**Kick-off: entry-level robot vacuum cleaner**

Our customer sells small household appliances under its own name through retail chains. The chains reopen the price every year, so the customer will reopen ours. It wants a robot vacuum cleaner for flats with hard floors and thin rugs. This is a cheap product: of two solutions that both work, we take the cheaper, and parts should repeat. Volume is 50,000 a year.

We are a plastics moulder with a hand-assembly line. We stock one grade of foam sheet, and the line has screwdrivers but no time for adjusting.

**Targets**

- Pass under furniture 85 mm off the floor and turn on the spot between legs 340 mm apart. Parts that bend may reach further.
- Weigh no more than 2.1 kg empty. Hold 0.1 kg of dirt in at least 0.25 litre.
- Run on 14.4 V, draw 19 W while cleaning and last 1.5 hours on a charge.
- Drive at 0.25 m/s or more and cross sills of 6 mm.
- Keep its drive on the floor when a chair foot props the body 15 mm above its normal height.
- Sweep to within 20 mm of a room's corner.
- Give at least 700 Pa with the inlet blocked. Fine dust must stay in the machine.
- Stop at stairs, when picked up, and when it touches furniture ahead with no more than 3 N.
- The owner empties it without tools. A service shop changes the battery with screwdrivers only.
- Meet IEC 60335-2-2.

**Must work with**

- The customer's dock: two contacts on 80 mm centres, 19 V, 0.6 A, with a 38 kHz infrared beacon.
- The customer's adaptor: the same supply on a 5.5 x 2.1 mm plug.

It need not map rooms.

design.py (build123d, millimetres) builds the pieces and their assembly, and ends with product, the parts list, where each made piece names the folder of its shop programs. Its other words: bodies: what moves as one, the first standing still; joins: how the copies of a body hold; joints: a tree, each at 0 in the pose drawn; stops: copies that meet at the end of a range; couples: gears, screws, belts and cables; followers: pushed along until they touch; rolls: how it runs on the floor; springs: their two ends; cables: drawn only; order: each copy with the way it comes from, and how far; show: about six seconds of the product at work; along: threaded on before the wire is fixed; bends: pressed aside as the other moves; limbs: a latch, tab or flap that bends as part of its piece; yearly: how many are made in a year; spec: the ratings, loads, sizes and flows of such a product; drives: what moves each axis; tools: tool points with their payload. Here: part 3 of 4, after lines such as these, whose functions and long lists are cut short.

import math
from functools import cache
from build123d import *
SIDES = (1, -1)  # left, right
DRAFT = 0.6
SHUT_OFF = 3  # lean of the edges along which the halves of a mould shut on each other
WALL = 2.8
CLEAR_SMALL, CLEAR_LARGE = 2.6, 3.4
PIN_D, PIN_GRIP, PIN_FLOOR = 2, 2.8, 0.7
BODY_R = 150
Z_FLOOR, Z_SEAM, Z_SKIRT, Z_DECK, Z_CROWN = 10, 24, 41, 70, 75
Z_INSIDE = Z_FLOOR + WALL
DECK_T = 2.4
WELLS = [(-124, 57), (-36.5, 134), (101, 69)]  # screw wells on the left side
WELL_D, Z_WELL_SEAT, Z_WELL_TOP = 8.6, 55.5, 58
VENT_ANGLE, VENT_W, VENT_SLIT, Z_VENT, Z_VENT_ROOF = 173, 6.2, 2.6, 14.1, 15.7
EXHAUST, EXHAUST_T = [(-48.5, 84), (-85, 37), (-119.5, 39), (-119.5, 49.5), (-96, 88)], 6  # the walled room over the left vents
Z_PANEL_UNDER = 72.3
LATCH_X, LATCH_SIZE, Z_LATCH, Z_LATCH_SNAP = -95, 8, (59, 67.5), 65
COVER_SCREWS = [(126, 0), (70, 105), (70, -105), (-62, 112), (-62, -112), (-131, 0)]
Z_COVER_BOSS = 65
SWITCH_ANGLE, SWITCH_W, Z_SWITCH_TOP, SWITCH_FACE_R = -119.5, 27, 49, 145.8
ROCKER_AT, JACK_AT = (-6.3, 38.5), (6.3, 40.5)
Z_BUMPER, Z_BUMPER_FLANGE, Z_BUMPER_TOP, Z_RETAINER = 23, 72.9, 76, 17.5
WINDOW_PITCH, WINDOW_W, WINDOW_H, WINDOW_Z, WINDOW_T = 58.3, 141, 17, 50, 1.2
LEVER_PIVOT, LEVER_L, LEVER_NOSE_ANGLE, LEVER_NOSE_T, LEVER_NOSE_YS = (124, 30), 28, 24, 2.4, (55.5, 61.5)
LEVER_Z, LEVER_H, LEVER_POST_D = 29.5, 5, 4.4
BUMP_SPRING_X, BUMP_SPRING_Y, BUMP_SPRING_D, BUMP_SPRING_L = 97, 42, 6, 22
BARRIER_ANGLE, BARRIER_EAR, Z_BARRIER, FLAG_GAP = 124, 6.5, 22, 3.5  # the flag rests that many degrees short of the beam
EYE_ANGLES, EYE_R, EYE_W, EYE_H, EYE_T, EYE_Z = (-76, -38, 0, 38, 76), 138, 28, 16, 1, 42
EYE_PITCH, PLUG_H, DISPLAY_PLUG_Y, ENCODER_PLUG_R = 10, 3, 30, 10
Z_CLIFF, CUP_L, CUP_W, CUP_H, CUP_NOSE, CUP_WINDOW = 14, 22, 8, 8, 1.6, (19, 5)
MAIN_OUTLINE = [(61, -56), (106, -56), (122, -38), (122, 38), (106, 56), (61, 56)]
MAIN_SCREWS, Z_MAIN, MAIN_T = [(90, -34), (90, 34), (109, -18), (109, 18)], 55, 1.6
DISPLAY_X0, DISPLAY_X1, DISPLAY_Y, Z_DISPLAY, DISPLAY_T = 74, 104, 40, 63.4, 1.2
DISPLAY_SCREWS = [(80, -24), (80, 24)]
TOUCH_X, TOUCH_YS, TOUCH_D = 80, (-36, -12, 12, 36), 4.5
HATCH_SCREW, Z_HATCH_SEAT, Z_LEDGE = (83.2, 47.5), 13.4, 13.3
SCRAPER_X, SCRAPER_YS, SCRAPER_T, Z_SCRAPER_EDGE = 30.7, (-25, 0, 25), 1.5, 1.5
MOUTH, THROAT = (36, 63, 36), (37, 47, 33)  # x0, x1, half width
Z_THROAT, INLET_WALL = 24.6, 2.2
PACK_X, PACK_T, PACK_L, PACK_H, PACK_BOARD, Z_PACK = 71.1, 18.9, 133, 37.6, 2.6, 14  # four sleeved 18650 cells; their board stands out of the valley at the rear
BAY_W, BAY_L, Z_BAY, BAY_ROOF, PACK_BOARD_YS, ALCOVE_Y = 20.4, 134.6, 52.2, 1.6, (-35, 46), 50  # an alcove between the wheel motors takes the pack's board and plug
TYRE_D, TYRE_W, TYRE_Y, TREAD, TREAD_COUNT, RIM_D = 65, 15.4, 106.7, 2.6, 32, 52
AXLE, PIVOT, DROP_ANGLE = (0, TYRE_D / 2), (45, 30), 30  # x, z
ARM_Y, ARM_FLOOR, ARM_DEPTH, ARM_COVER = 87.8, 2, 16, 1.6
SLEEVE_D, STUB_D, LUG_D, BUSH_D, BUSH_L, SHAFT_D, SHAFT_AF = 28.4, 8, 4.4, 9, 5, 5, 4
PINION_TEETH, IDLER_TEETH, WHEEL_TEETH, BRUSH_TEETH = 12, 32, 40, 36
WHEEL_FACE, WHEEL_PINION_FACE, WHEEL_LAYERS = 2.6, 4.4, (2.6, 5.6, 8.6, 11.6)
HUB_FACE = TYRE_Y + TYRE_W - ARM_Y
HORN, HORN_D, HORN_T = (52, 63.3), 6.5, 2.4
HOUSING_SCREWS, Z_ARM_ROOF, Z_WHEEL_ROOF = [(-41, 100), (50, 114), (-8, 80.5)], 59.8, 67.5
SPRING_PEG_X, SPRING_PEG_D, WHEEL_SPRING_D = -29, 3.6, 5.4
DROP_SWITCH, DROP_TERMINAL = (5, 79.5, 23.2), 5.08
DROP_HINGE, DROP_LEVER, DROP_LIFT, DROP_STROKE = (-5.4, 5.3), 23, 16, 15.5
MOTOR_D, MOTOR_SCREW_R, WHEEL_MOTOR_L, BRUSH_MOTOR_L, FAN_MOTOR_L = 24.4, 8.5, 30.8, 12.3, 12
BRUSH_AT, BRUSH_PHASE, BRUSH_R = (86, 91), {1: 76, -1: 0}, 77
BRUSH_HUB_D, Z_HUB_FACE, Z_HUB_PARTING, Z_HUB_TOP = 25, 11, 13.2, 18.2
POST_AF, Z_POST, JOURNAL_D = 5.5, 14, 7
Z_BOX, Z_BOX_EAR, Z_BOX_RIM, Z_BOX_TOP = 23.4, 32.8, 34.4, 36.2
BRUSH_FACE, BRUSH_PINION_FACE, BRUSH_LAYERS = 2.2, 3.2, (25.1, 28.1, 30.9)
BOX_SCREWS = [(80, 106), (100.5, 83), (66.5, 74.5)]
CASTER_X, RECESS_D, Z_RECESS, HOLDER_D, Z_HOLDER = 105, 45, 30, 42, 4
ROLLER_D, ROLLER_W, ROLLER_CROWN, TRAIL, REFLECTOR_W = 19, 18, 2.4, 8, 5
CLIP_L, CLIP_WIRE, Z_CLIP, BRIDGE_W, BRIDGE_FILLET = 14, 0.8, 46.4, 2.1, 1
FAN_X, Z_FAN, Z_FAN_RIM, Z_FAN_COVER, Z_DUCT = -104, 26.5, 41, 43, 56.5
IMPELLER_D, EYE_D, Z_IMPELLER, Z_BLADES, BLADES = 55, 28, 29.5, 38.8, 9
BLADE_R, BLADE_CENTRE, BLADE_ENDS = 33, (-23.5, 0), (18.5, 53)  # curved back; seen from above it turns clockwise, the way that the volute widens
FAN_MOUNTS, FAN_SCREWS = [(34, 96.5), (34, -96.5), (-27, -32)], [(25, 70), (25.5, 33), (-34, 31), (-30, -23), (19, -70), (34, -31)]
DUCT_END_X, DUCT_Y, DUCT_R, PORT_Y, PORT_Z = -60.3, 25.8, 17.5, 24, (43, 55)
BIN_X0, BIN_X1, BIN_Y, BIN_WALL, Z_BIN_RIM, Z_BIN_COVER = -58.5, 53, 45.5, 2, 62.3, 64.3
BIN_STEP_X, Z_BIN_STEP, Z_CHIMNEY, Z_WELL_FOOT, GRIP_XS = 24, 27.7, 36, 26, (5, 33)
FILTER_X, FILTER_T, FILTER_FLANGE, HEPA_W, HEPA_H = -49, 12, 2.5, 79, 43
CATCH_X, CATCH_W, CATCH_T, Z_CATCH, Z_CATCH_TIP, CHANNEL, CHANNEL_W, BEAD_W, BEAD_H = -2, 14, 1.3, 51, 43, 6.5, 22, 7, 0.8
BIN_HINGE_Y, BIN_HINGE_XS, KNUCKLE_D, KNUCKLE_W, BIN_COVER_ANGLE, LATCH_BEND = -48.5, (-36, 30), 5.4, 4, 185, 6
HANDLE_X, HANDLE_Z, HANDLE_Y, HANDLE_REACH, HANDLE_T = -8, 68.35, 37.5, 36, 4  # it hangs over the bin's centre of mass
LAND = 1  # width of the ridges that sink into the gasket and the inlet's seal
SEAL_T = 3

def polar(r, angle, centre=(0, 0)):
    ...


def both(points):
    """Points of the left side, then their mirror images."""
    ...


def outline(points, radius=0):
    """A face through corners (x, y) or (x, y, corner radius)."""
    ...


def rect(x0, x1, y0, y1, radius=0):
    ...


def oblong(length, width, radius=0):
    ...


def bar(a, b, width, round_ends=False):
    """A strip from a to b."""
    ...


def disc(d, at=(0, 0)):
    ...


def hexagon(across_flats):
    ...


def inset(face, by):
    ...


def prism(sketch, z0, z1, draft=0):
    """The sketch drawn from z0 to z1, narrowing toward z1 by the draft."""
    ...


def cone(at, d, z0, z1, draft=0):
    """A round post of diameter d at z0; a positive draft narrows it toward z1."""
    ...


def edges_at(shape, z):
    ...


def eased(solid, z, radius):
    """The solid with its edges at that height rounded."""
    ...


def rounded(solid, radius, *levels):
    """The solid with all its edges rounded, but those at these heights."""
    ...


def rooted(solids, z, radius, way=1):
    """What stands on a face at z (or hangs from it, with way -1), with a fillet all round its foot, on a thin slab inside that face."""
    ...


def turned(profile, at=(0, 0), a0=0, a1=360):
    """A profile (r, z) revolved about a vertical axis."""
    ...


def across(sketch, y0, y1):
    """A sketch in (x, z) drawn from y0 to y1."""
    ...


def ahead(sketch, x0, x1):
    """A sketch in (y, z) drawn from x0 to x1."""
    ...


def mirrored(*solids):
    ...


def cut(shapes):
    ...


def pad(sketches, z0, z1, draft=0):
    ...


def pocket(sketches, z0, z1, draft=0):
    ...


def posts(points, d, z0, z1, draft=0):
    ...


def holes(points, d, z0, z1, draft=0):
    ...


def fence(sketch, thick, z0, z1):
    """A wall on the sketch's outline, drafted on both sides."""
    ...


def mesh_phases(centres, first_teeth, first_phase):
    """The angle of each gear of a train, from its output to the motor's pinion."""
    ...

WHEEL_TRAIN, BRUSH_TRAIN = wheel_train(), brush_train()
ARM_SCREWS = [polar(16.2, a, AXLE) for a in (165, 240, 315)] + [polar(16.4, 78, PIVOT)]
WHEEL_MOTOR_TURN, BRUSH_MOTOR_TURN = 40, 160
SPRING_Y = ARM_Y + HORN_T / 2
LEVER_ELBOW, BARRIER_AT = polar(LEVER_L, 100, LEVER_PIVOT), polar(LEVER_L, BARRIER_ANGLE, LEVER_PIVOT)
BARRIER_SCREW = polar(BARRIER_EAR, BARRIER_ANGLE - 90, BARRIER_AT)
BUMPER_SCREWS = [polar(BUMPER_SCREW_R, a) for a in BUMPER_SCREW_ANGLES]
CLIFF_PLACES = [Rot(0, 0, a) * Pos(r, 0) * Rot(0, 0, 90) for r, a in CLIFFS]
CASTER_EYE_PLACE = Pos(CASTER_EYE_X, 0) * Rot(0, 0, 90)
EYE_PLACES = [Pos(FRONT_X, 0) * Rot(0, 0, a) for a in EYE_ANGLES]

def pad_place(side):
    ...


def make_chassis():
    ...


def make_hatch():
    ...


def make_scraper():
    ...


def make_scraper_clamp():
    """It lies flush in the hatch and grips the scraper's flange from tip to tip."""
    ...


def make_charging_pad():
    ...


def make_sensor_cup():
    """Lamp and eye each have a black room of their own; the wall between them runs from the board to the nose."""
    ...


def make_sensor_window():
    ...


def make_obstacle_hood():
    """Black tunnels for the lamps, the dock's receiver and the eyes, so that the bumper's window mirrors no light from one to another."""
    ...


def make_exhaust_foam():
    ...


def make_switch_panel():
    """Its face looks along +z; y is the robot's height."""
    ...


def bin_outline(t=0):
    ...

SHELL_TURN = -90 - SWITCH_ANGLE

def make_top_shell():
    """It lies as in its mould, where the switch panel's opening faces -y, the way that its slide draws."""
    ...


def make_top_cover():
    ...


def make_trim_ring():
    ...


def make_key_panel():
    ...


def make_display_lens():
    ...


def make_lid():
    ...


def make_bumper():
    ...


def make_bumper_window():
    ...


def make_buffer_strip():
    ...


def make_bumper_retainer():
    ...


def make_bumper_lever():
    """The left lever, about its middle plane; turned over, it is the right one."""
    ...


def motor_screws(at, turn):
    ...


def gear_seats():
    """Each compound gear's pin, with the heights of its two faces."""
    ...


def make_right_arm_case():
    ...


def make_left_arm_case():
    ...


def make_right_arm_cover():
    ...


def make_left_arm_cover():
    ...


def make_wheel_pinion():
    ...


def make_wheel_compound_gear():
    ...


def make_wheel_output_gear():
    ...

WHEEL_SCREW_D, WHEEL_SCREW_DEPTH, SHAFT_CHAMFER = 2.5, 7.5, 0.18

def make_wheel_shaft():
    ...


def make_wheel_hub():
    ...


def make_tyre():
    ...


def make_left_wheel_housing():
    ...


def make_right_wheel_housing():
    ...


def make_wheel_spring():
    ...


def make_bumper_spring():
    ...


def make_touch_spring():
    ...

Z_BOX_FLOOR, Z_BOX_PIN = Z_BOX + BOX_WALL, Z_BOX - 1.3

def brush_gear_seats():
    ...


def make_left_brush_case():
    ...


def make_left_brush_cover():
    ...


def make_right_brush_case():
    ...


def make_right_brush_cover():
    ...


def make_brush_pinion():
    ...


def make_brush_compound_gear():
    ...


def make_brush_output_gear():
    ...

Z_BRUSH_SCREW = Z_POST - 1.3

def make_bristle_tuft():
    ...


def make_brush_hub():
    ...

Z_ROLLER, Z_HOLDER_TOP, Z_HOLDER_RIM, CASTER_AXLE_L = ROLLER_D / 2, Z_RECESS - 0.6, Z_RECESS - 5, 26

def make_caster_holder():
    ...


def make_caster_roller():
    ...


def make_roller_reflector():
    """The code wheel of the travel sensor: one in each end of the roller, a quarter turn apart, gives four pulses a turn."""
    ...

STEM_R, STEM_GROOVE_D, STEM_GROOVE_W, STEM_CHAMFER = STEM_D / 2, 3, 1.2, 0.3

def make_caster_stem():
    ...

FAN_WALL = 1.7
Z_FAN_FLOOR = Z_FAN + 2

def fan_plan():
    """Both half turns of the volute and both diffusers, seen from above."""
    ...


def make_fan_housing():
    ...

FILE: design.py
def duct_outline(t=0, over=0):
    mouth, r = DUCT_END_X - FAN_X, DUCT_R - t
    return outline([(mouth + over, -DUCT_Y + t, 0), (mouth + over, DUCT_Y - t, 0), (mouth - 9, DUCT_Y - t, 12 - t), (0, r, 20), (-r, r, 12 - t), (-r, -r, 12 - t), (0, -r, 20), (mouth - 9, -DUCT_Y + t, 12 - t)])


def make_fan_cover():
    mouth = DUCT_END_X - FAN_X
    with BuildPart() as cover:
        pad(fan_plan() + [rect(0, mouth, -DUCT_Y - 2.4, DUCT_Y + 2.4)], Z_FAN_RIM, Z_FAN_COVER)
        posts(FAN_SCREWS, 6, Z_FAN_RIM, Z_FAN_COVER)
        pad(rect(mouth - 1.8, mouth, -DUCT_Y - 2.4, DUCT_Y + 2.4), Z_FAN_RIM - 1.6, Z_FAN_RIM)
        add(prism(duct_outline(-1.3), Z_FAN_COVER, Z_FAN_COVER + 1) - prism(duct_outline(-0.1, 1), Z_FAN_COVER, Z_FAN_COVER + 1) - prism(rect(10, 50, -40, 40), Z_FAN_COVER, Z_DUCT))  # locates the duct
        pocket(Pos(-DUCT_R, 0) * oblong(5, 5), Z_FAN_COVER, Z_DUCT)  # clears the vestige of the duct's gate
        cut(turned([(0, Z_FAN_RIM), (EYE_D / 2, Z_FAN_RIM), (EYE_D / 2, Z_FAN_RIM + 1), (EYE_D / 2 + 1, Z_FAN_COVER), (0, Z_FAN_COVER)]))
        holes(FAN_SCREWS, CLEAR_SMALL, Z_FAN_RIM, Z_FAN_COVER)
    return cover.part


def duct_mouth():
    """What lies ahead of the duct's leaning mouth."""
    mouth = DUCT_END_X - FAN_X
    return across(outline([(mouth, Z_FAN_COVER), (mouth + 9, Z_FAN_COVER), (mouth + 9, Z_DECK), (mouth - 0.28, Z_DECK)]), -40, 40)


def duct_body(t):
    """The duct's outside, set in by t; it runs on past the mouth."""
    return eased(prism(duct_outline(t, 5), Z_FAN_COVER, Z_DUCT - t, SHUT_OFF), Z_DUCT - t, 1.5 * FAN_WALL - t)


def make_fan_duct():
    mouth = DUCT_END_X - FAN_X
    with BuildPart() as duct:
        add(duct_body(0))
        pad(rect(mouth - 2, mouth + 2, -DUCT_Y - 2.6, DUCT_Y + 2.6), Z_FAN_COVER, Z_DUCT + 2.3, DRAFT)  # flange for the seal
        cut(duct_body(FAN_WALL))
        cut(duct_mouth())
    return duct.part


def blade_tongues(gap):
    """A tongue on each blade, which locates the shroud and melts into it."""
    w, low, high = 0.3 + gap, Z_BLADES - 0.5, Z_BLADES + 0.4
    tongue = turned([(BLADE_R - w, low), (BLADE_R + w, low), (BLADE_R + w, high), (BLADE_R - w, high)], BLADE_CENTRE, BLADE_ENDS[0] + 12 - 5 * gap, BLADE_ENDS[1] - 5 + 5 * gap)
    return [Rot(0, 0, k * 360 / BLADES) * tongue for k in range(BLADES)]


def make_impeller():
    r = IMPELLER_D / 2
    section = [(BLADE_R - 0.65, Z_IMPELLER + 1), (BLADE_R + 0.65, Z_IMPELLER + 1), (BLADE_R + 0.55, Z_BLADES), (BLADE_R - 0.55, Z_BLADES)]
    blade = turned(section, BLADE_CENTRE, *BLADE_ENDS) + [cone(polar(BLADE_R, a, BLADE_CENTRE), 1.4, Z_IMPELLER + 1, Z_BLADES, 0.8) for a in BLADE_ENDS]
    with BuildPart() as impeller:
        add(turned([(0, Z_IMPELLER - 1), (2.5, Z_IMPELLER - 1), (2.5, Z_IMPELLER), (r, Z_IMPELLER), (r, Z_IMPELLER + 1.3), (3.6, Z_IMPELLER + 1.3, 1.5), (2.2, Z_IMPELLER + 5), (0, Z_IMPELLER + 5)]))
        add([Rot(0, 0, k * 360 / BLADES) * blade for k in range(BLADES)])
        add(blade_tongues(0))
        holes([(0, 0)], PIN_D - 0.06, Z_IMPELLER + 5, Z_IMPELLER - 1)
    return impeller.part


def make_impeller_shroud():
    r, eye = IMPELLER_D / 2, EYE_D / 2 - 1.5
    with BuildPart() as shroud:
        add(turned([(eye, Z_BLADES, 0.8), (r, Z_BLADES), (r, Z_BLADES + 1.2), (eye + 1.1, Z_BLADES + 1.2), (eye + 1.1, Z_FAN_RIM + 0.8), (eye, Z_FAN_RIM + 0.8)]))
        cut(blade_tongues(0.05))
    return shroud.part


def seal_frame(x, y, land):
    with BuildPart() as seal:
        pad(oblong(x + 2 * land, y + 2 * land, 2), 0, SEAL_T)
        pocket(oblong(x, y, 1.5), 0, SEAL_T)
    return seal.part


def make_inlet_seal():
    return seal_frame(THROAT[1] - THROAT[0], 2 * THROAT[2], 3.5)


def make_fan_seal():
    return seal_frame(PORT_Z[1] - PORT_Z[0], 2 * PORT_Y, 3.6)


# ---------------------------------------------------------------- dust bin

def bin_side(z, t=0):
    """Half the bin's width at that height, set in by t."""
    return BIN_Y - t - (Z_BIN_RIM - z) * math.tan(math.radians(1))


@cache
def bin_body(t):
    """The bin's outside, set in by t; all its corners are round."""
    step = prism(rect(BIN_STEP_X - 0.6 - t, BODY_R, -BODY_R, BODY_R), Z_FLOOR, Z_BIN_STEP + t, 1)
    lean = BIN_Y - bin_side(Z_FLOOR)
    channel = prism(Pos(CATCH_X, BIN_Y) * oblong(CHANNEL_W + 2 * (t + lean), 2 * (CHANNEL + t + lean), 1 + t + lean), Z_FLOOR, Z_BIN_RIM, 1)  # a thumb reaches the latch here
    body = (prism(bin_outline(t), Z_BIN_RIM, Z_INSIDE + t, 1) - step - channel).solid()
    body = body.fillet(BIN_WALL / 2 + t, [edges_at(body, Z_BIN_STEP + t).sort_by(Axis.X)[0]])
    return rounded(body, 1.5 * BIN_WALL - t, Z_BIN_RIM)


def chimney(t):
    x0, x1, y = THROAT
    return prism(rect(x0 - t, x1 + 1.4 * t, -y - t, y + t, 2 + t), Z_BIN_STEP, Z_CHIMNEY, DRAFT)


def bin_port():
    return ahead(Pos(0, sum(PORT_Z) / 2) * oblong(2 * PORT_Y, PORT_Z[1] - PORT_Z[0], 2), BIN_X0 - 2, BIN_X0 + 2.9)


CATCH_Y = BIN_Y - CHANNEL + 0.2  # inner face of the cover's latch
FILTER_SEAL_T, FILTER_SEAL_GAP, GUIDE_DRAFT = 4, 2.85, 0.5  # the seal, and its room between the filter's flange and the rear guide


def hinge_pin_holes(d):
    return [ahead(disc(d, (BIN_HINGE_Y, Z_BIN_RIM)), x + s * (KNUCKLE_W + 1), x - s * (KNUCKLE_W + 1)) for x, s in zip(BIN_HINGE_XS, (-1, 1))]


def make_dust_bin():
    y, r = BIN_HINGE_Y, KNUCKLE_D / 2
    with BuildPart() as guides:  # the slot takes only the filter's flange, so the filter goes in one way round
        rear, front = FILTER_X - FILTER_SEAL_GAP - 0.95, FILTER_X + FILTER_FLANGE + 1
        pad([rect(x - 0.95, x + 0.95, s * edge, s * (BIN_Y + 1)) for x, edge in ((rear, HEPA_W / 2), (front, HEPA_W / 2 + 1.7)) for s in SIDES], Z_INSIDE, Z_BIN_RIM - 1.2, GUIDE_DRAFT)
        pad(Pos(rear, 0) * oblong(1.9, 2 * BIN_Y), Z_INSIDE, Z_FILTER[0] + 3, GUIDE_DRAFT)
        add(bin_body(BIN_WALL / 2), mode=Mode.INTERSECT)
    with BuildPart() as dust_bin:
        add(bin_body(0))
        cut(bin_body(BIN_WALL))
        add(guides.part)
        for x in (rear, front):  # the roots of the guides' front faces
            flanks = dust_bin.faces().filter_by_position(Axis.X, x + 0.4, x + 1.4)
            fillet([e for e in flanks.edges() if e.center().Z < Z_FILTER[0] + 1 or abs(e.center().Y) > HEPA_W / 2 + 2.2 and e.center().Z < Z_BIN_RIM - 2], 0.8)
        cut(bin_body(LAND) & prism(oblong(BODY_R, BODY_R), Z_BIN_RIM - SEAL_T / 3, Z_BIN_RIM))
        add(chimney(1.5))
        add(rooted(chimney(1.5), Z_BIN_STEP + BIN_WALL, 0.8) & bin_body(BIN_WALL / 2) & prism(rect(BIN_STEP_X + 5, BIN_X1, -BIN_Y, BIN_Y), Z_BIN_STEP, Z_CHIMNEY))
        cut(chimney(0))
        x0, x1, half = THROAT
        add(fence(inset(rect(x0, x1, -half, half, 2), -0.5 - LAND), LAND, Z_BIN_STEP, Z_THROAT + 2 * SEAL_T / 3))
        cut(bin_port())
        wall = bin_side(Z_CATCH, CHANNEL + 0.5)
        add(ahead(outline([(wall, Z_CATCH), (CATCH_Y + BEAD_H, Z_CATCH), (CATCH_Y + BEAD_H, Z_CATCH + 0.5), (wall, Z_CATCH + 3.6)]), CATCH_X - BEAD_W / 2, CATCH_X + BEAD_W / 2))
        bracket = outline([(y - r, Z_BIN_RIM), (y - r + 0.8, Z_BIN_RIM - 2.4), (0.6 - BIN_Y, Z_BIN_RIM - 6.5), (0.6 - BIN_Y, Z_BIN_RIM)]) + disc(KNUCKLE_D, (y, Z_BIN_RIM))
        add([ahead(bracket.face(), x, x + s * KNUCKLE_W) for x, s in zip(BIN_HINGE_XS, SIDES)])
        cut(hinge_pin_holes(PIN_D + 0.12))
    return dust_bin.part


Z_BIN_TOP = Z_BIN_COVER + BIN_WALL
Z_COVER_RIB = Z_BIN_TOP + 3.6


def handle_bores(d, y0, y1):
    return mirrored(across(disc(d, (HANDLE_X, HANDLE_Z)), y0, y1))


def catch_window():
    return across(rect(CATCH_X - BEAD_W / 2 - 0.3, CATCH_X + BEAD_W / 2 + 0.3, Z_CATCH - 0.02, Z_CATCH + 3.6), CATCH_Y - 0.2, BIN_Y + 4)


def catch_line(t):
    """The latch's side view, from its root down to its flared tab, that far out from its inner face."""
    return [(CATCH_Y + t - 0.1 + 0.15 * t, Z_BIN_COVER), (CATCH_Y + t + 0.05 - 0.05 * t, Z_CATCH - 2.6 + 0.4 * t), (BIN_Y - 2 + 0.8 * t, Z_CATCH_TIP + 0.6 * t)]


def make_bin_gasket():
    with BuildPart() as gasket:
        pad(bin_outline(), 0, SEAL_T)
        pocket(Pos(CATCH_X, BIN_Y) * oblong(CHANNEL_W, 2 * CHANNEL, 1), 0, SEAL_T)
        x0, x1, y, left, right = FILTER_X + FILTER_FLANGE + 3, BIN_X1 - 5, BIN_Y - 5, CATCH_X - CHANNEL_W / 2 - 5, CATCH_X + CHANNEL_W / 2 + 5
        pocket(outline([(x0, -y), (x1, -y), (x1, y), (right, y), (right, y - CHANNEL), (left, y - CHANNEL), (left, y), (x0, y)], 2), 0, SEAL_T)  # the rest also seals the filter's top
    return gasket.part


def make_bin_cover():
    y, r = BIN_HINGE_Y, KNUCKLE_D / 2
    with BuildPart() as cover:
        pad(bin_outline(), Z_BIN_COVER, Z_BIN_TOP)
        add(fence(rect(BIN_X0 + 2.5, BIN_X1 - 2.5, -HANDLE_Y - 2, HANDLE_Y + 2, 3.5), 1.6, Z_BIN_TOP, Z_COVER_RIB))  # ribs above and below keep it flat on its gasket
        add(fence(rect(FILTER_X + FILTER_T + 2, BIN_X1 - 7, -BIN_Y + 7, BIN_Y - CHANNEL - 6, 4), 1.5, Z_BIN_COVER, Z_BIN_COVER - 8))
        width = prism(Pos(CATCH_X, BIN_Y) * oblong(CATCH_W, 4 * CHANNEL), Z_BIN_COVER, Z_CATCH_TIP, DRAFT)
        add(ahead(outline(catch_line(0) + catch_line(CATCH_T)[::-1]), CATCH_X - CATCH_W, CATCH_X + CATCH_W) & width)
        cut(catch_window())
        knuckle = outline([(y - r, Z_BIN_COVER), (y - r + 0.05, Z_BIN_RIM - r, r - 0.1), (y + r - 0.05, Z_BIN_RIM - r, r - 0.1), (y + r, Z_BIN_COVER)])
        spans = [(x + s * 0.2, x + s * (KNUCKLE_W + 0.2)) for x, s in zip(BIN_HINGE_XS, (-1, 1))]
        add([ahead(knuckle, *span) for span in spans])
        pad([rect(*span, y - r, -HANDLE_Y - 1) for span in spans], Z_BIN_COVER, Z_COVER_RIB, 2)  # they tie the knuckles to the rib, and stop on the bin's wall
        cut(hinge_pin_holes(PIN_D - 0.02))
        lug = outline([(HANDLE_X - 3.4, Z_BIN_TOP - 0.5, 0), (HANDLE_X + 3.4, Z_BIN_TOP - 0.5, 0), (HANDLE_X + 2.6, HANDLE_Z + 2.7, 2.4), (HANDLE_X - 2.6, HANDLE_Z + 2.7, 2.4)])
        add(mirrored(across(lug, HANDLE_Y + 0.3, HANDLE_Y + 3.3)))
        cut(handle_bores(PIN_D + 0.12, HANDLE_Y, BIN_Y))
    return cover.part


def make_bin_handle():
    h = HANDLE_T / 2
    with BuildPart() as handle:
        pad(outline([(HANDLE_X, -HANDLE_Y, 0), (HANDLE_X + HANDLE_REACH, -HANDLE_Y, 12), (HANDLE_X + HANDLE_REACH, HANDLE_Y, 12), (HANDLE_X, HANDLE_Y, 0)]), HANDLE_Z - h, HANDLE_Z + h)
        add(across(disc(HANDLE_T, (HANDLE_X, HANDLE_Z)), -HANDLE_Y, HANDLE_Y))
        pocket(rect(HANDLE_X - 20, HANDLE_X + HANDLE_REACH - 6, -HANDLE_Y + 4.5, HANDLE_Y - 4.5, 7), Z_BIN_TOP, Z_CROWN)
        cut(handle_bores(PIN_D - 0.02, HANDLE_Y - 6, HANDLE_Y))
    return handle.part


Z_FILTER = (Z_INSIDE + BIN_WALL, Z_BIN_RIM - 0.1)


def filter_outline(t):
    low, high = Z_FILTER[0] + t, Z_FILTER[1] - t
    corner = BIN_WALL / 2 + 0.1 - t  # it follows the foot of the bin's wall
    return outline([(s * (bin_side(z, BIN_WALL) - 0.1 - t), z, r) for s, z, r in ((-1, low, corner), (1, low, corner), (1, high, 0), (-1, high, 0))])


def filter_element(grown):
    return Pos(0, Z_FILTER[0] + 1.6 + HEPA_H / 2) * oblong(HEPA_W + 2 * grown, HEPA_H + 2 * grown)


def make_filter_frame():
    """It lies in (y, height); its grid, at z = 0, faces the dirt, and its flange, a wedge like its slot, the fan."""
    face, lean = FILTER_T - FILTER_FLANGE, (Z_BIN_RIM - Z_INSIDE) * math.tan(math.radians(GUIDE_DRAFT))
    with BuildPart() as frame:
        pad(filter_outline(0), FILTER_T, 0)
        add(ahead(outline([(Z_INSIDE, FILTER_T), (Z_INSIDE, face), (Z_BIN_RIM, face - lean), (Z_BIN_RIM, FILTER_T)]), -BIN_Y, BIN_Y), mode=Mode.INTERSECT)
        pad(filter_element(1.5), face, 0.3, DRAFT)
        pad(rect(-3, 3, Z_FILTER[1] - 2, Z_FILTER[1] - 0.05), face, 0.3, DRAFT)  # takes the gate, clear of the mesh
        pocket(filter_element(0.08), FILTER_T, 1.8, DRAFT)
        pocket([Pos(k * 26, Z_FILTER[0] + 1.6 + HEPA_H / 2 + s * 10.5) * oblong(24, 19, 1) for k in (-1, 0, 1) for s in SIDES], 0, 2)
    return frame.part


def make_filter_seal():
    """It shuts the way round the filter, and grips it when the bin is tipped out."""
    with BuildPart() as seal:
        pad(filter_outline(0.1) & oblong(BODY_R, 2 * (Z_BIN_COVER - SEAL_T)), FILTER_T, FILTER_T + FILTER_SEAL_T)
        pocket(filter_element(-1.7), FILTER_T, FILTER_T + FILTER_SEAL_T)
    return seal.part


def make_primary_filter_mesh():
    with BuildPart() as mesh:
        pad(filter_element(1), 0, 0.3)
    return mesh.part


def make_hepa_filter():
    pleats = 18
    with BuildPart() as hepa:
        pad(filter_element(0), FILTER_T - 10, FILTER_T)
        for k in range(pleats):
            x = (k - (pleats - 1) / 2) * 4.2
            cut(across(outline([(x - 1.7, FILTER_T), (x + 1.7, FILTER_T), (x, 3.2)]), Z_FILTER[0] + 3.6, Z_FILTER[0] + HEPA_H - 0.4))
    return hepa.part


FLAP_T, FLAP_OUTLINE = 0.4, (THROAT[0] - 1.5, THROAT[1] + 2.1, -THROAT[2] - 1.5, THROAT[2] + 1.5)


def make_bin_flap():
    with BuildPart() as flap:
        pad(rect(*FLAP_OUTLINE, 2), Z_CHIMNEY, Z_CHIMNEY + FLAP_T)
    return flap.part


# ---------------------------------------------------------------- circuit boards, bare

ENCODER_D, ENCODER_T = 24, 1
FLOOR_BOARD = (CUP_L, CUP_W, 1)


def make_main_board():
    with BuildPart() as board:
        pad(outline(MAIN_OUTLINE), 0, MAIN_T)
        holes(MAIN_SCREWS, 2.7, 0, MAIN_T)
    return board.part


def make_display_board():
    with BuildPart() as board:
        pad(rect(DISPLAY_X0, DISPLAY_X1, -DISPLAY_Y, DISPLAY_Y), 0, DISPLAY_T)
        holes(DISPLAY_SCREWS, 2.7, 0, DISPLAY_T)
    return board.part


def make_obstacle_board():
    with BuildPart() as board:
        pad(oblong(EYE_W, EYE_H), 0, EYE_T)
    return board.part


def make_floor_sensor_board():
    with BuildPart() as board:
        pad(oblong(*FLOOR_BOARD[:2], 1), 0, FLOOR_BOARD[2])
    return board.part


MOTOR_TAB_R = 8


def make_encoder_board():
    with BuildPart() as board:
        posts([(0, 0)], ENCODER_D, 0, ENCODER_T)
        holes([(0, 0)], 6.4, 0, ENCODER_T)
        holes([(s * MOTOR_TAB_R, 0) for s in SIDES], 2.2, 0, ENCODER_T)
    return board.part


# ---------------------------------------------------------------- bought parts

def screw(d, length, head_d, head_h, pointed=True, washer=0):
    """A pan head screw with a cross recess."""
    r, h = d / 2, head_d / 2
    tip = [(0, -length), (0.14 * d, -length), (r, -length + 0.8 * d)] if pointed else [(0, -length), (r - 0.25, -length), (r, -length + 0.25)]
    collar = [(washer / 2, 0), (washer / 2, 0.5), (h, 0.5)] if washer else [(h, 0)]
    with BuildPart() as part:
        add(turned([*tip, (r, 0), *collar, (h, head_h, 0.55 * head_h), (0, head_h)]))
        pocket([oblong(0.55 * head_d, 0.14 * head_d), oblong(0.14 * head_d, 0.55 * head_d)], head_h, 0.4 * head_h)
    return part.part


def countersunk_screw(length):
    with BuildPart() as part:
        add(turned([(0, -length), (0.7, -length), (1, -length + 0.4), (1, -1), (2, 0), (0, 0)]))
        pocket([oblong(2.1, 0.5), oblong(0.5, 2.1)], 0, -0.7)
    return part.part


def ring(outer, inner, height):
    with BuildPart() as part:
        posts([(0, 0)], outer, 0, height)
        holes([(0, 0)], inner, 0, height)
    return part.part


def dowel(d, length):
    with BuildPart() as part:
        posts([(0, 0)], d, 0, length)
        chamfer(part.edges().filter_by(GeomType.CIRCLE), 0.2)
    return part.part


def make_handle_pin():
    """Its knurled half bites into the handle."""
    with BuildPart() as pin:
        add(dowel(PIN_D, 8))
        pocket([Rot(0, 0, a) * rect(PIN_D / 2 - 0.12, PIN_D, -0.1, 0.1) for a in range(0, 360, 30)], 0, 4)
    return pin.part


def motor_can(length, diameter=MOTOR_D, tabs=True):
    """Its face lies on z = 0, with two M2 threads; the shaft points to +z."""
    r = diameter / 2
    with BuildPart() as can:
        add(turned([(0, 1.2), (3, 1.2), (3, 0), (r, 0, 0.9), (r, -length + 2.2), (r - 0.5, -length + 2.2), (r - 0.5, -length), (3, -length), (3, -length - 1), (0, -length - 1)]))
        if tabs:
            pad([Pos(s * MOTOR_TAB_R, 0) * oblong(0.4, 2) for s in SIDES], -length, -length - 2.5)
        holes([(0, 0)], 2.06, 2, -length - 2)
        holes([(0, 0)], diameter - 6.6, -3.6, -length + 2.6)
        holes(motor_screws((0, 0), 0), 2, 0, -3)
    return can.part


def motor_rotor(length, front, rear, diameter=MOTOR_D):
    with BuildPart() as rotor:
        posts([(0, 0)], PIN_D, front, -length - rear)
        posts([(0, 0)], diameter - 7.4, -3.8, -length + 2.8)
    return rotor.part

def make_battery_pack():
    with BuildPart() as pack:
        add(across(Pos(0, PACK_H / 2) * oblong(PACK_T, PACK_H, PACK_T / 2 - 0.3), -PACK_L / 2, PACK_L / 2))
        add(across(rect(-PACK_T / 2 - PACK_BOARD, 0, PACK_H / 2 - 4, PACK_H / 2 + 4), *PACK_BOARD_YS))  # protection board, with its socket at the right end
    return pack.part


def make_drop_switch():
    """Its two holes lie on the x axis, its lever toward +y."""
    with BuildPart() as case:
        pad(rect(-6.4, 6.4, -1.5, 5), -2.9, 2.9)
        holes([(-3.25, 0), (3.25, 0)], 2, -3, 3)
        pad([Pos(x, -3.2) * oblong(0.5, 3.6) for x in (-DROP_TERMINAL, 0, DROP_TERMINAL)], -0.6, 0.6)
        holes([DROP_HINGE], 1.3, -1.7, 1.7)
    return case.part


def make_drop_switch_lever():
    with BuildPart() as lever:
        posts([DROP_HINGE], 1.2, -1.6, 1.6)
        pad(bar(DROP_HINGE, polar(DROP_LEVER, DROP_LIFT, DROP_HINGE), 0.3), -1.6, 1.6)
    return lever.part


def make_light_barrier():
    with BuildPart() as barrier:
        pad(oblong(6, 12.4), 0, 10)
        pocket(oblong(8, 3), 3, 10)
        pad(bar((-BARRIER_EAR, 0), (-3, 0), 5.6, True), 0, 2)
        holes([(-BARRIER_EAR, 0)], CLEAR_SMALL, 0, 2)
    return barrier.part


def make_power_switch():
    with BuildPart() as housing:
        pad(oblong(10.5, 15, 1), 0, 1.5)
        pad(oblong(8.4, 13.4), 0, -10.5)
        add(ahead(outline([(6.6, -1.85), (7.2, -2.2), (6.6, -6.8), (-6.6, -6.8), (-7.2, -2.2), (-6.6, -1.85)]), -1.9, 1.9))  # snap wedges
        pocket(oblong(6.8, 11.2), -4, 2)
        cut(ahead(disc(1.3, (0, 0.75)), -3.9, 3.9))
        pad([Pos(0, y) * oblong(2.8, 0.8) for y in (0, 5)], -10.5, -16.5)
    return housing.part


def make_power_rocker():
    with BuildPart() as rocker:
        add(ahead(disc(10.9, (0, 0.75)) & outline([(-5.5, -1), (5.5, -1), (5.5, 1.8), (0, 1.8), (-5.5, 3.9)]), -3.25, 3.25))
        add(ahead(disc(1.2, (0, 0.75)), -3.8, 3.8))
    return rocker.part


def make_jack():
    with BuildPart() as jack:
        add(turned([(0, -13), (3.25, -13), (3.25, -8), (4, -8), (4, 0), (5, 0), (5, 2), (2.85, 2), (2.85, -7), (1, -7), (1, 0), (0, 0)]))
    return jack.part


def make_jack_nut():
    with BuildPart() as nut:
        pad(Rot(0, 0, 30) * hexagon(13), 0, 4)
        holes([(0, 0)], 8, 0, 4)
    return nut.part


def make_latch_body():
    with BuildPart() as body:
        pad(oblong(LATCH_SIZE, LATCH_SIZE), Z_DECK - 0.01, Z_LATCH[0], DRAFT)
        y, z = LATCH_SIZE / 2 - 0.2, Z_LATCH_SNAP - 0.15
        add(mirrored(ahead(outline([(y, z), (y + 0.75, z), (y, z - 4)]), -1.8, 1.8)))  # snap wedges
        pocket(oblong(LATCH_SIZE - 1.4, LATCH_SIZE - 1.6), Z_DECK, Z_LATCH[0] + 1)
    return body.part


Z_STRIKE = Z_LATCH[1] - 4


def make_latch_jaws():
    z = Z_STRIKE
    jaw = [(0, z - 1), (2.6, z - 1), (2.6, z + 3.4), (1.25, z + 3.4), (1.25, z + 2.45), (2, z + 2.05), (2, z), (0, z)]
    with BuildPart() as jaws:
        add(mirrored(ahead(outline(jaw), -2.5, 2.5)))
        posts([(0, 0)], 1.6, Z_LATCH[0] + 1, z - 1)
    return jaws.part


def make_latch_strike():
    z = Z_STRIKE
    barbs = [(r, z + 5.6 + 0.95 * k + up) for k in range(3) for r, up in ((1.52, 0), (1.52, 0.35), (1.3, 0.95))]
    barbs[-1] = (1.3, Z_PANEL_UNDER - 0.3)
    with BuildPart() as strike:
        add(turned([(0, z), (0.8, z), (1.85, z + 1.6), (1.85, z + 2.1), (1.2, z + 2.45), (1.2, z + 5.6), *barbs, (0, Z_PANEL_UNDER - 0.3)]))
    return strike.part


def make_caster_clip():
    """A hairpin, bent round its screw; the legs lie in the stem's groove and spread when the caster is pulled."""
    r = (STEM_GROOVE_D + CLIP_WIRE) / 2 + 0.02
    with BuildPart() as clip:
        with BuildLine():
            Line((-CLIP_L - 3, r), (0, r))
            ThreePointArc((0, r), (r, 0), (0, -r))
            Line((0, -r), (-CLIP_L - 3, -r))
        with BuildSketch(Plane.YZ.offset(-CLIP_L - 3)):
            with Locations((r, 0)):
                Circle(CLIP_WIRE / 2)
        sweep()
    return clip.part


# ---------------------------------------------------------------- assembly

OVER = Rot(180, 0, 0)
Z_CUP = Z_CLIFF + CUP_NOSE
CUP_PLACES = [Pos(0, 0, Z_CUP) * p for p in CLIFF_PLACES] + [Pos(0, 0, Z_RECESS + WALL) * CASTER_EYE_PLACE]
SWITCH_PLACE = Rot(0, 0, SWITCH_ANGLE) * Pos(SWITCH_FACE_R, 0, 0) * Location(Plane.YZ)
FILTER_PLACE = Location(Plane((FILTER_X + FILTER_T, 0, 0), x_dir=(0, -1, 0), z_dir=(-1, 0, 0)))
FAN_PLACE, CASTER_PLACE = Pos(FAN_X, 0, 0), Pos(CASTER_X, 0, 0)
WHEEL_PHASES = mesh_phases(WHEEL_TRAIN, WHEEL_TEETH, 0)
BRUSH_PHASES = {s: mesh_phases(BRUSH_TRAIN, BRUSH_TEETH, s * BRUSH_PHASE[s]) for s in SIDES}
BRUSH_PINION_Z = BRUSH_LAYERS[2]


def on_arm(side, at=(0, 0), out=0, turn=0):
    """A place on a gear arm: at (x, height), so far out from the motor's face."""
    return Location(Plane((0, side * ARM_Y, 0), x_dir=(1, 0, 0), z_dir=(0, side, 0))) * Pos(at[0], -side * at[1], out) * Rot(0, 0, -side * turn)


def on_side(side, at, z=0, turn=0):
    return Pos(at[0], side * at[1], z) * Rot(0, 0, side * turn)


def along_x(x, y, z):
    return Pos(x, y, z) * Location(Plane.YZ)


def along_y(x, y, z):
    return Location(Plane((x, y, z), x_dir=(1, 0, 0), z_dir=(0, 1, 0)))


if __name__ == "__main__":
    large_screw, long_screw, short_screw = screw(2.9, 9.5, 5.5, 2.4), screw(2.2, 9.5, 4.2, 1.8), screw(2.2, 6.5, 4.2, 1.8)
    lever_screw, wheel_screw = screw(2.2, 6.5, 4.2, 1.8, washer=7), screw(WHEEL_SCREW_D, 8, 5, 2.1, pointed=False)
    sunk_screw, motor_screw = countersunk_screw(8), countersunk_screw(4)
    wheel_pin, brush_pin, handle_pin = dowel(PIN_D, 16), dowel(PIN_D, 14), make_handle_pin()
    bush, magnet, felt = ring(BUSH_D, SHAFT_D, BUSH_L), ring(11, PIN_D - 0.04, 2), ring(11.5, JOURNAL_D, 1.3)
    wheel_motor, wheel_rotor = motor_can(WHEEL_MOTOR_L), motor_rotor(WHEEL_MOTOR_L, 6, 5.6)
    brush_motor, brush_rotor = motor_can(BRUSH_MOTOR_L), motor_rotor(BRUSH_MOTOR_L, Z_BOX_TOP - BRUSH_PINION_Z, 0.8)
    wheel_pinion, wheel_gear, wheel_output, wheel_shaft = make_wheel_pinion(), make_wheel_compound_gear(), make_wheel_output_gear(), make_wheel_shaft()
    brush_pinion, brush_gear, brush_output = make_brush_pinion(), make_brush_compound_gear(), make_brush_output_gear()
    wheel_hub, tyre, brush_hub, tuft = make_wheel_hub(), make_tyre(), make_brush_hub(), make_bristle_tuft()
    wheel_spring, bumper_spring, touch_spring = make_wheel_spring(), make_bumper_spring(), make_touch_spring()
    window, lever, barrier, cup, charge_pad, foam = make_bumper_window(), make_bumper_lever(), make_light_barrier(), make_sensor_cup(), make_charging_pad(), make_exhaust_foam()
    obstacle_board, floor_board, encoder_board = make_obstacle_board(), make_floor_sensor_board(), make_encoder_board()
    drop_switch, drop_lever = make_drop_switch(), make_drop_switch_lever()
    pane, hood, reflector = make_sensor_window(), make_obstacle_hood(), make_roller_reflector()
    drop_places = [Pos(DROP_SWITCH[0], s * DROP_SWITCH[1], DROP_SWITCH[2]) * Location(Plane.XZ) for s in SIDES]
    brush_places = [Pos(BRUSH_AT[0], s * BRUSH_AT[1]) * Rot(0, 0, BRUSH_PHASE[s]) for s in SIDES]
    roller_place = along_y(CASTER_X - TRAIL, 0, Z_ROLLER)

    assembly = Compound(children=[
        Pos() * make_chassis(),  # Chassis-1
        Pos() * make_hatch(),  # Battery hatch-1
        Pos() * make_scraper(),  # Scraper-1
        Pos() * make_scraper_clamp(),  # Scraper clamp-1
        Pos(sum(THROAT[:2]) / 2, 0, Z_THROAT) * make_inlet_seal(),  # Inlet seal-1
        *[Pos(SCRAPER_X, y, Z_FLOOR) * OVER * sunk_screw for y in SCRAPER_YS],  # Scraper screw
        *[Pos(*p, Z_FLOOR + 1.9) * OVER * short_screw for p in both([HATCH_SCREW])],  # Hatch screw
        Pos(PACK_X, 0, Z_PACK) * make_battery_pack(),  # Battery pack-1
        *[pad_place(s) * charge_pad for s in SIDES],  # Charging pad
        *[p * cup for p in CUP_PLACES],  # Sensor cup
        *[p * Pos(s * EYE_PITCH / 2, 0) * pane for p in CUP_PLACES for s in SIDES],  # Sensor window
        *[p * Pos(0, 0, CUP_H + FLOOR_BOARD[2]) * OVER * floor_board for p in CUP_PLACES],  # Floor sensor board
        *[p * foam for p in (Pos(0, 0, Z_VENT_ROOF), Pos(0, 0, Z_VENT_ROOF + EXHAUST_T) * OVER)],  # Exhaust foam
        SWITCH_PLACE * make_switch_panel(),  # Switch panel-1
        SWITCH_PLACE * Pos(*ROCKER_AT) * make_power_switch(),  # Power switch-1
        SWITCH_PLACE * Pos(*ROCKER_AT) * make_power_rocker(),  # Power switch rocker-1
        SWITCH_PLACE * Pos(*JACK_AT) * make_jack(),  # Charging jack-1
        SWITCH_PLACE * Pos(*JACK_AT, -5.8) * make_jack_nut(),  # Jack nut-1
        Pos(0, 0, Z_MAIN) * make_main_board(),  # Main board-1
        *[Pos(*p, Z_MAIN + MAIN_T) * short_screw for p in MAIN_SCREWS],  # Main board screw

        Rot(0, 0, -SHELL_TURN) * make_top_shell(),  # Top shell-1
        *[Pos(*p, Z_WELL_SEAT) * OVER * large_screw for p in both(WELLS)],  # Body screw
        Pos() * make_top_cover(),  # Top cover-1
        *[Pos(*p, Z_COVER_BOSS - 0.7 * DECK_T) * OVER * short_screw for p in COVER_SCREWS],  # Cover screw
        Pos() * make_trim_ring(),  # Trim ring-1
        Pos() * make_key_panel(),  # Key panel-1
        Pos() * make_display_lens(),  # Display lens-1
        Pos(0, 0, Z_DISPLAY) * make_display_board(),  # Display board-1
        *[Pos(*p, Z_DISPLAY) * OVER * short_screw for p in DISPLAY_SCREWS],  # Display screw
        *[Pos(TOUCH_X, y, Z_DISPLAY + DISPLAY_T) * touch_spring for y in TOUCH_YS],  # Touch spring
        *[p * along_x(EYE_R, 0, EYE_Z + EYE_H / 2) * obstacle_board for p in EYE_PLACES],  # Obstacle board
        *[p * along_x(EYE_R + EYE_T, 0, EYE_Z + EYE_H / 2) * hood for p in EYE_PLACES],  # Obstacle hood
        Pos() * make_lid(),  # Lid-1
        Pos(LATCH_X, 0) * make_latch_strike(),  # Latch strike-1
        Pos(LATCH_X, 0) * make_latch_body(),  # Lid latch-1
        Pos(LATCH_X, 0) * make_latch_jaws(),  # Lid latch catch-1

        Pos() * make_bumper(),  # Bumper-1
        *[Rot(0, 0, k * WINDOW_PITCH) * window for k in (-1, 0, 1)],  # Bumper window
        Pos() * make_buffer_strip(),  # Buffer strip-1
        Pos() * make_bumper_retainer(),  # Bumper retainer-1
        *[Pos(*p, Z_BUMPER - 2) * OVER * long_screw for p in BUMPER_SCREWS],  # Bumper screw
        *[Pos(0, 0, LEVER_Z) * p * lever for p in (Pos(), OVER)],  # Bumper lever
        *[Pos(*p, LEVER_Z + LEVER_H / 2 + 0.2) * lever_screw for p in both([LEVER_PIVOT])],  # Lever screw
        *[along_x(BUMP_SPRING_X, s * BUMP_SPRING_Y, LEVER_Z) * bumper_spring for s in SIDES],  # Bumper spring
        *[on_side(s, BARRIER_AT, Z_BARRIER, BARRIER_ANGLE + 90) * barrier for s in SIDES],  # Bumper light barrier
        *[on_side(s, BARRIER_SCREW, Z_BARRIER + 2) * short_screw for s in SIDES],  # Barrier screw

        on_arm(1) * make_left_arm_case(),  # Left arm case-1
        on_arm(-1) * make_right_arm_case(),  # Right arm case-1
        on_arm(1) * make_left_arm_cover(),  # Left arm cover-1
        on_arm(-1) * make_right_arm_cover(),  # Right arm cover-1
        *[on_arm(s, p, ARM_DEPTH + ARM_COVER) * sunk_screw for s in SIDES for p in ARM_SCREWS],  # Arm screw
        *[on_arm(s, p, PIN_FLOOR) * wheel_pin for s in SIDES for p, _, _ in gear_seats()],  # Wheel gear pin
        *[on_arm(s, AXLE, out) * bush for s in SIDES for out in (ARM_FLOOR, ARM_DEPTH)],  # Wheel bush
        *[on_arm(s, PIVOT, 0, WHEEL_MOTOR_TURN) * wheel_motor for s in SIDES],  # Wheel motor
        *[on_arm(s, PIVOT) * wheel_rotor for s in SIDES],  # Wheel motor rotor
        *[on_arm(s, p, ARM_FLOOR) * motor_screw for s in SIDES for p in motor_screws(PIVOT, WHEEL_MOTOR_TURN)],  # Wheel motor screw
        *[on_arm(s, PIVOT, -WHEEL_MOTOR_L, WHEEL_MOTOR_TURN + 90 - s * 90) * OVER * encoder_board for s in SIDES],  # Encoder board
        *[on_arm(s, PIVOT, -WHEEL_MOTOR_L - 5.4) * magnet for s in SIDES],  # Encoder magnet
        *[on_arm(s, PIVOT, WHEEL_LAYERS[0] - 0.4, WHEEL_PHASES[4]) * wheel_pinion for s in SIDES],  # Wheel pinion
        *[on_arm(s, p, low, WHEEL_PHASES[3 - k]) * wheel_gear for s in SIDES for k, (p, low, _) in enumerate(gear_seats())],  # Wheel compound gear
        *[on_arm(s, AXLE, WHEEL_LAYERS[3]) * wheel_output for s in SIDES],  # Wheel output gear
        *[on_arm(s, AXLE) * wheel_shaft for s in SIDES],  # Wheel shaft
        *[on_arm(s, AXLE) * wheel_hub for s in SIDES],  # Wheel hub
        *[on_arm(s, AXLE, HUB_FACE - TYRE_W / 2) * tyre for s in SIDES],  # Tyre
        *[on_arm(s, AXLE, HUB_FACE) * wheel_screw for s in SIDES],  # Wheel screw
        Pos() * make_left_wheel_housing(),  # Left wheel housing-1
        Pos() * make_right_wheel_housing(),  # Right wheel housing-1
        *[Pos(*p, PIVOT[1] + 2) * large_screw for p in both(HOUSING_SCREWS)],  # Housing screw
        *[along_x(SPRING_PEG_X + SPRING_PEG_D / 2, s * SPRING_Y, HORN[1]) * wheel_spring for s in SIDES],  # Wheel spring
        *[p * drop_switch for p in drop_places],  # Drop switch
        *[p * drop_lever for p in drop_places],  # Drop switch lever

        Pos() * make_left_brush_case(),  # Left brush case-1
        Pos() * make_right_brush_case(),  # Right brush case-1
        Pos() * make_left_brush_cover(),  # Left brush cover-1
        Pos() * make_right_brush_cover(),  # Right brush cover-1
        *[Pos(*p, Z_BOX_TOP) * long_screw for p in both(BOX_SCREWS)],  # Gearbox screw
        *[on_side(s, p, Z_BOX_PIN) * brush_pin for s in SIDES for p, _, _ in brush_gear_seats()],  # Brush gear pin
        *[on_side(s, BRUSH_TRAIN[3], Z_BOX_TOP, BRUSH_MOTOR_TURN) * OVER * brush_motor for s in SIDES],  # Brush motor
        *[on_side(s, BRUSH_TRAIN[3], Z_BOX_TOP) * OVER * brush_rotor for s in SIDES],  # Brush motor rotor
        *[on_side(s, p, Z_BOX_RIM) * OVER * motor_screw for s in SIDES for p in motor_screws(BRUSH_TRAIN[3], BRUSH_MOTOR_TURN)],  # Brush motor screw
        *[on_side(s, BRUSH_TRAIN[3], BRUSH_PINION_Z, BRUSH_PHASES[s][3]) * brush_pinion for s in SIDES],  # Brush pinion
        *[on_side(s, p, high, BRUSH_PHASES[s][1 + k]) * OVER * brush_gear for s in SIDES for k, (p, _, high) in enumerate(brush_gear_seats())],  # Brush compound gear
        *[p * brush_output for p in brush_places],  # Brush output gear
        *[p * Pos(0, 0, Z_HUB_TOP) * felt for p in brush_places],  # Brush felt seal
        *[p * brush_hub for p in brush_places],  # Brush hub
        *[p * Rot(0, 0, a) * tuft for p in brush_places for a in (0, 120, 240)],  # Bristle tuft
        *[p * Pos(0, 0, Z_BRUSH_SCREW) * OVER * short_screw for p in brush_places],  # Brush screw

        CASTER_PLACE * make_caster_holder(),  # Caster holder-1
        CASTER_PLACE * make_caster_stem(),  # Caster stem-1
        Pos(CASTER_X + CLIP_L, 0, Z_CLIP) * make_caster_clip(),  # Caster clip-1
        Pos(CASTER_X + CLIP_L, 0, Z_CLIP + CLIP_WIRE / 2) * lever_screw,  # Clip screw-1
        roller_place * Pos(0, 0, -CASTER_AXLE_L / 2) * dowel(PIN_D, CASTER_AXLE_L),  # Caster axle-1
        roller_place * make_caster_roller(),  # Caster roller-1
        *[roller_place * p * reflector for p in (Pos(), Rot(0, 0, 90) * OVER)],  # Roller reflector

        FAN_PLACE * make_fan_housing(),  # Fan housing-1
        FAN_PLACE * Pos(0, 0, Z_FAN) * motor_can(FAN_MOTOR_L, 27.7, False),  # Fan motor-1
        FAN_PLACE * Pos(0, 0, Z_FAN) * motor_rotor(FAN_MOTOR_L, 8, 0.8, 27.7),  # Fan motor rotor-1
        *[FAN_PLACE * Pos(*p, Z_FAN_FLOOR) * motor_screw for p in motor_screws((0, 0), 0)],  # Fan motor screw
        FAN_PLACE * make_impeller(),  # Fan impeller-1
        FAN_PLACE * make_impeller_shroud(),  # Impeller shroud-1
        FAN_PLACE * make_fan_cover(),  # Fan cover-1
        FAN_PLACE * make_fan_duct(),  # Fan duct-1
        *[FAN_PLACE * Pos(*p, Z_FAN_COVER) * long_screw for p in FAN_SCREWS],  # Fan cover screw
        *[FAN_PLACE * Pos(*p, Z_FAN_FLOOR) * large_screw for p in FAN_MOUNTS],  # Fan mount screw
        along_x(DUCT_END_X - 0.05, 0, sum(PORT_Z) / 2) * Rot(0, 0, 90) * make_fan_seal(),  # Fan seal-1

        Pos() * make_dust_bin(),  # Dust bin-1
        Pos() * make_bin_flap(),  # Bin flap-1
        FILTER_PLACE * make_filter_frame(),  # Filter frame-1
        FILTER_PLACE * make_primary_filter_mesh(),  # Primary filter mesh-1
        FILTER_PLACE * make_hepa_filter(),  # HEPA filter-1
        FILTER_PLACE * make_filter_seal(),  # Filter seal-1
        Pos() * make_bin_cover(),  # Bin cover-1
        *[along_x(x - s * (KNUCKLE_W + 0.2), BIN_HINGE_Y, Z_BIN_RIM) * Rot(90 - s * 90, 0, 0) * handle_pin for x, s in zip(BIN_HINGE_XS, SIDES)],  # Bin hinge pin
        Pos(0, 0, Z_BIN_COVER - SEAL_T) * make_bin_gasket(),  # Bin gasket-1
        Pos() * make_bin_handle(),  # Bin handle-1
        *[along_y(HANDLE_X, s * (HANDLE_Y - 4.5), HANDLE_Z) * Rot(90 - s * 90, 0, 0) * handle_pin for s in SIDES],  # Handle pin
    ])


# ---------------------------------------------------------------- product

UP, DOWN, FORWARD, BACK = [0, 0, 1], [0, 0, -1], [1, 0, 0], [-1, 0, 0]
HANDS = [(1, 1, "left", "Left"), (-1, 2, "right", "Right")]  # side, copy number, names
BODY_BLACK, GLOSS_BLACK, INNER_BLACK, NATURAL = "#3c3e45 plastic", "#2e3036 plastic", "#202124 plastic", "#f0eee4 plastic"


def made(name, material, finish, **more):
    return {name: {"folder": name.lower().replace(" ", "_"), "material": material, "finish": finish, **more}}


def bought(name, what, material, finish, grams, **more):
    return {name: {"bought": what, "material": material, "finish": finish, "grams": grams, **more}}


def standard(what, *names, finish="zinc steel"):
    return {name: {"bought": what, "finish": finish} for name in names}


def thread(male, d, pitch, z0, z1, at=(0, 0)):
    return {"male": male, "d": d, "pitch": pitch, "from": [*at, z0], "to": [*at, z1]}


def copies(name, count, nth=1):
    """The nth run of that many copies."""
    return [f"{name}-{count * (nth - 1) + k + 1}" for k in range(count)]


def put(what, way=None, travel=40, **more):
    return {"put": [what] if isinstance(what, str) else what, **({"from": way, "travel": travel} if way else {}), **more}


def group(name, steps):
    return {"group": name, "steps": steps}


def hinge(name, on, moves, at, axis, **more):
    return {"name": name, "type": "hinge", "on": on, "moves": moves, "at": list(at), "axis": list(axis), **more}


def world(place, *point):
    return list((place * Pos(*point)).position)


MOTOR_THREADS = [thread(False, 2, 0.4, 0, -3, (s * MOTOR_SCREW_R, 0)) for s in SIDES]
WHEEL_MOTOR = "brushed DC motor 370, 12 V, 6000 rpm, 2.6 mN m, 0.25 A, knurled shaft at both ends, with varistor and 100 nF suppression"
BRUSH_MOTOR = "brushed DC motor 300, 12 V, 4200 rpm, 1.1 mN m, 0.08 A, knurled shaft, with varistor and 100 nF suppression"
FAN_MOTOR = "brushless DC motor 28 x 12 with driver and two ball bearings, 14.4 V, 10 W, 13000 rpm, 6 mN m, knurled shaft"
WHEEL_MOTOR_RPM, BRUSH_MOTOR_RPM = 5550, 3630  # under load
DROP_UNIT = "lever microswitch KW10 with a leaf lever of 23, 1 A, switching point within 1.2, overtravel 3.3"
ROCKER_UNIT = "miniature snap-in rocker switch KCD11, on-off, 3 A"
LATCH_UNIT = "snap-in push-push door latch 8 x 8, 1.5 mm of overtravel"
SUNK_SCREW, SUNK_M2 = "countersunk thread-forming screw 2 x 8", "countersunk screw ISO 7046 M2 x 4, with a nylon locking patch"

pieces = {}
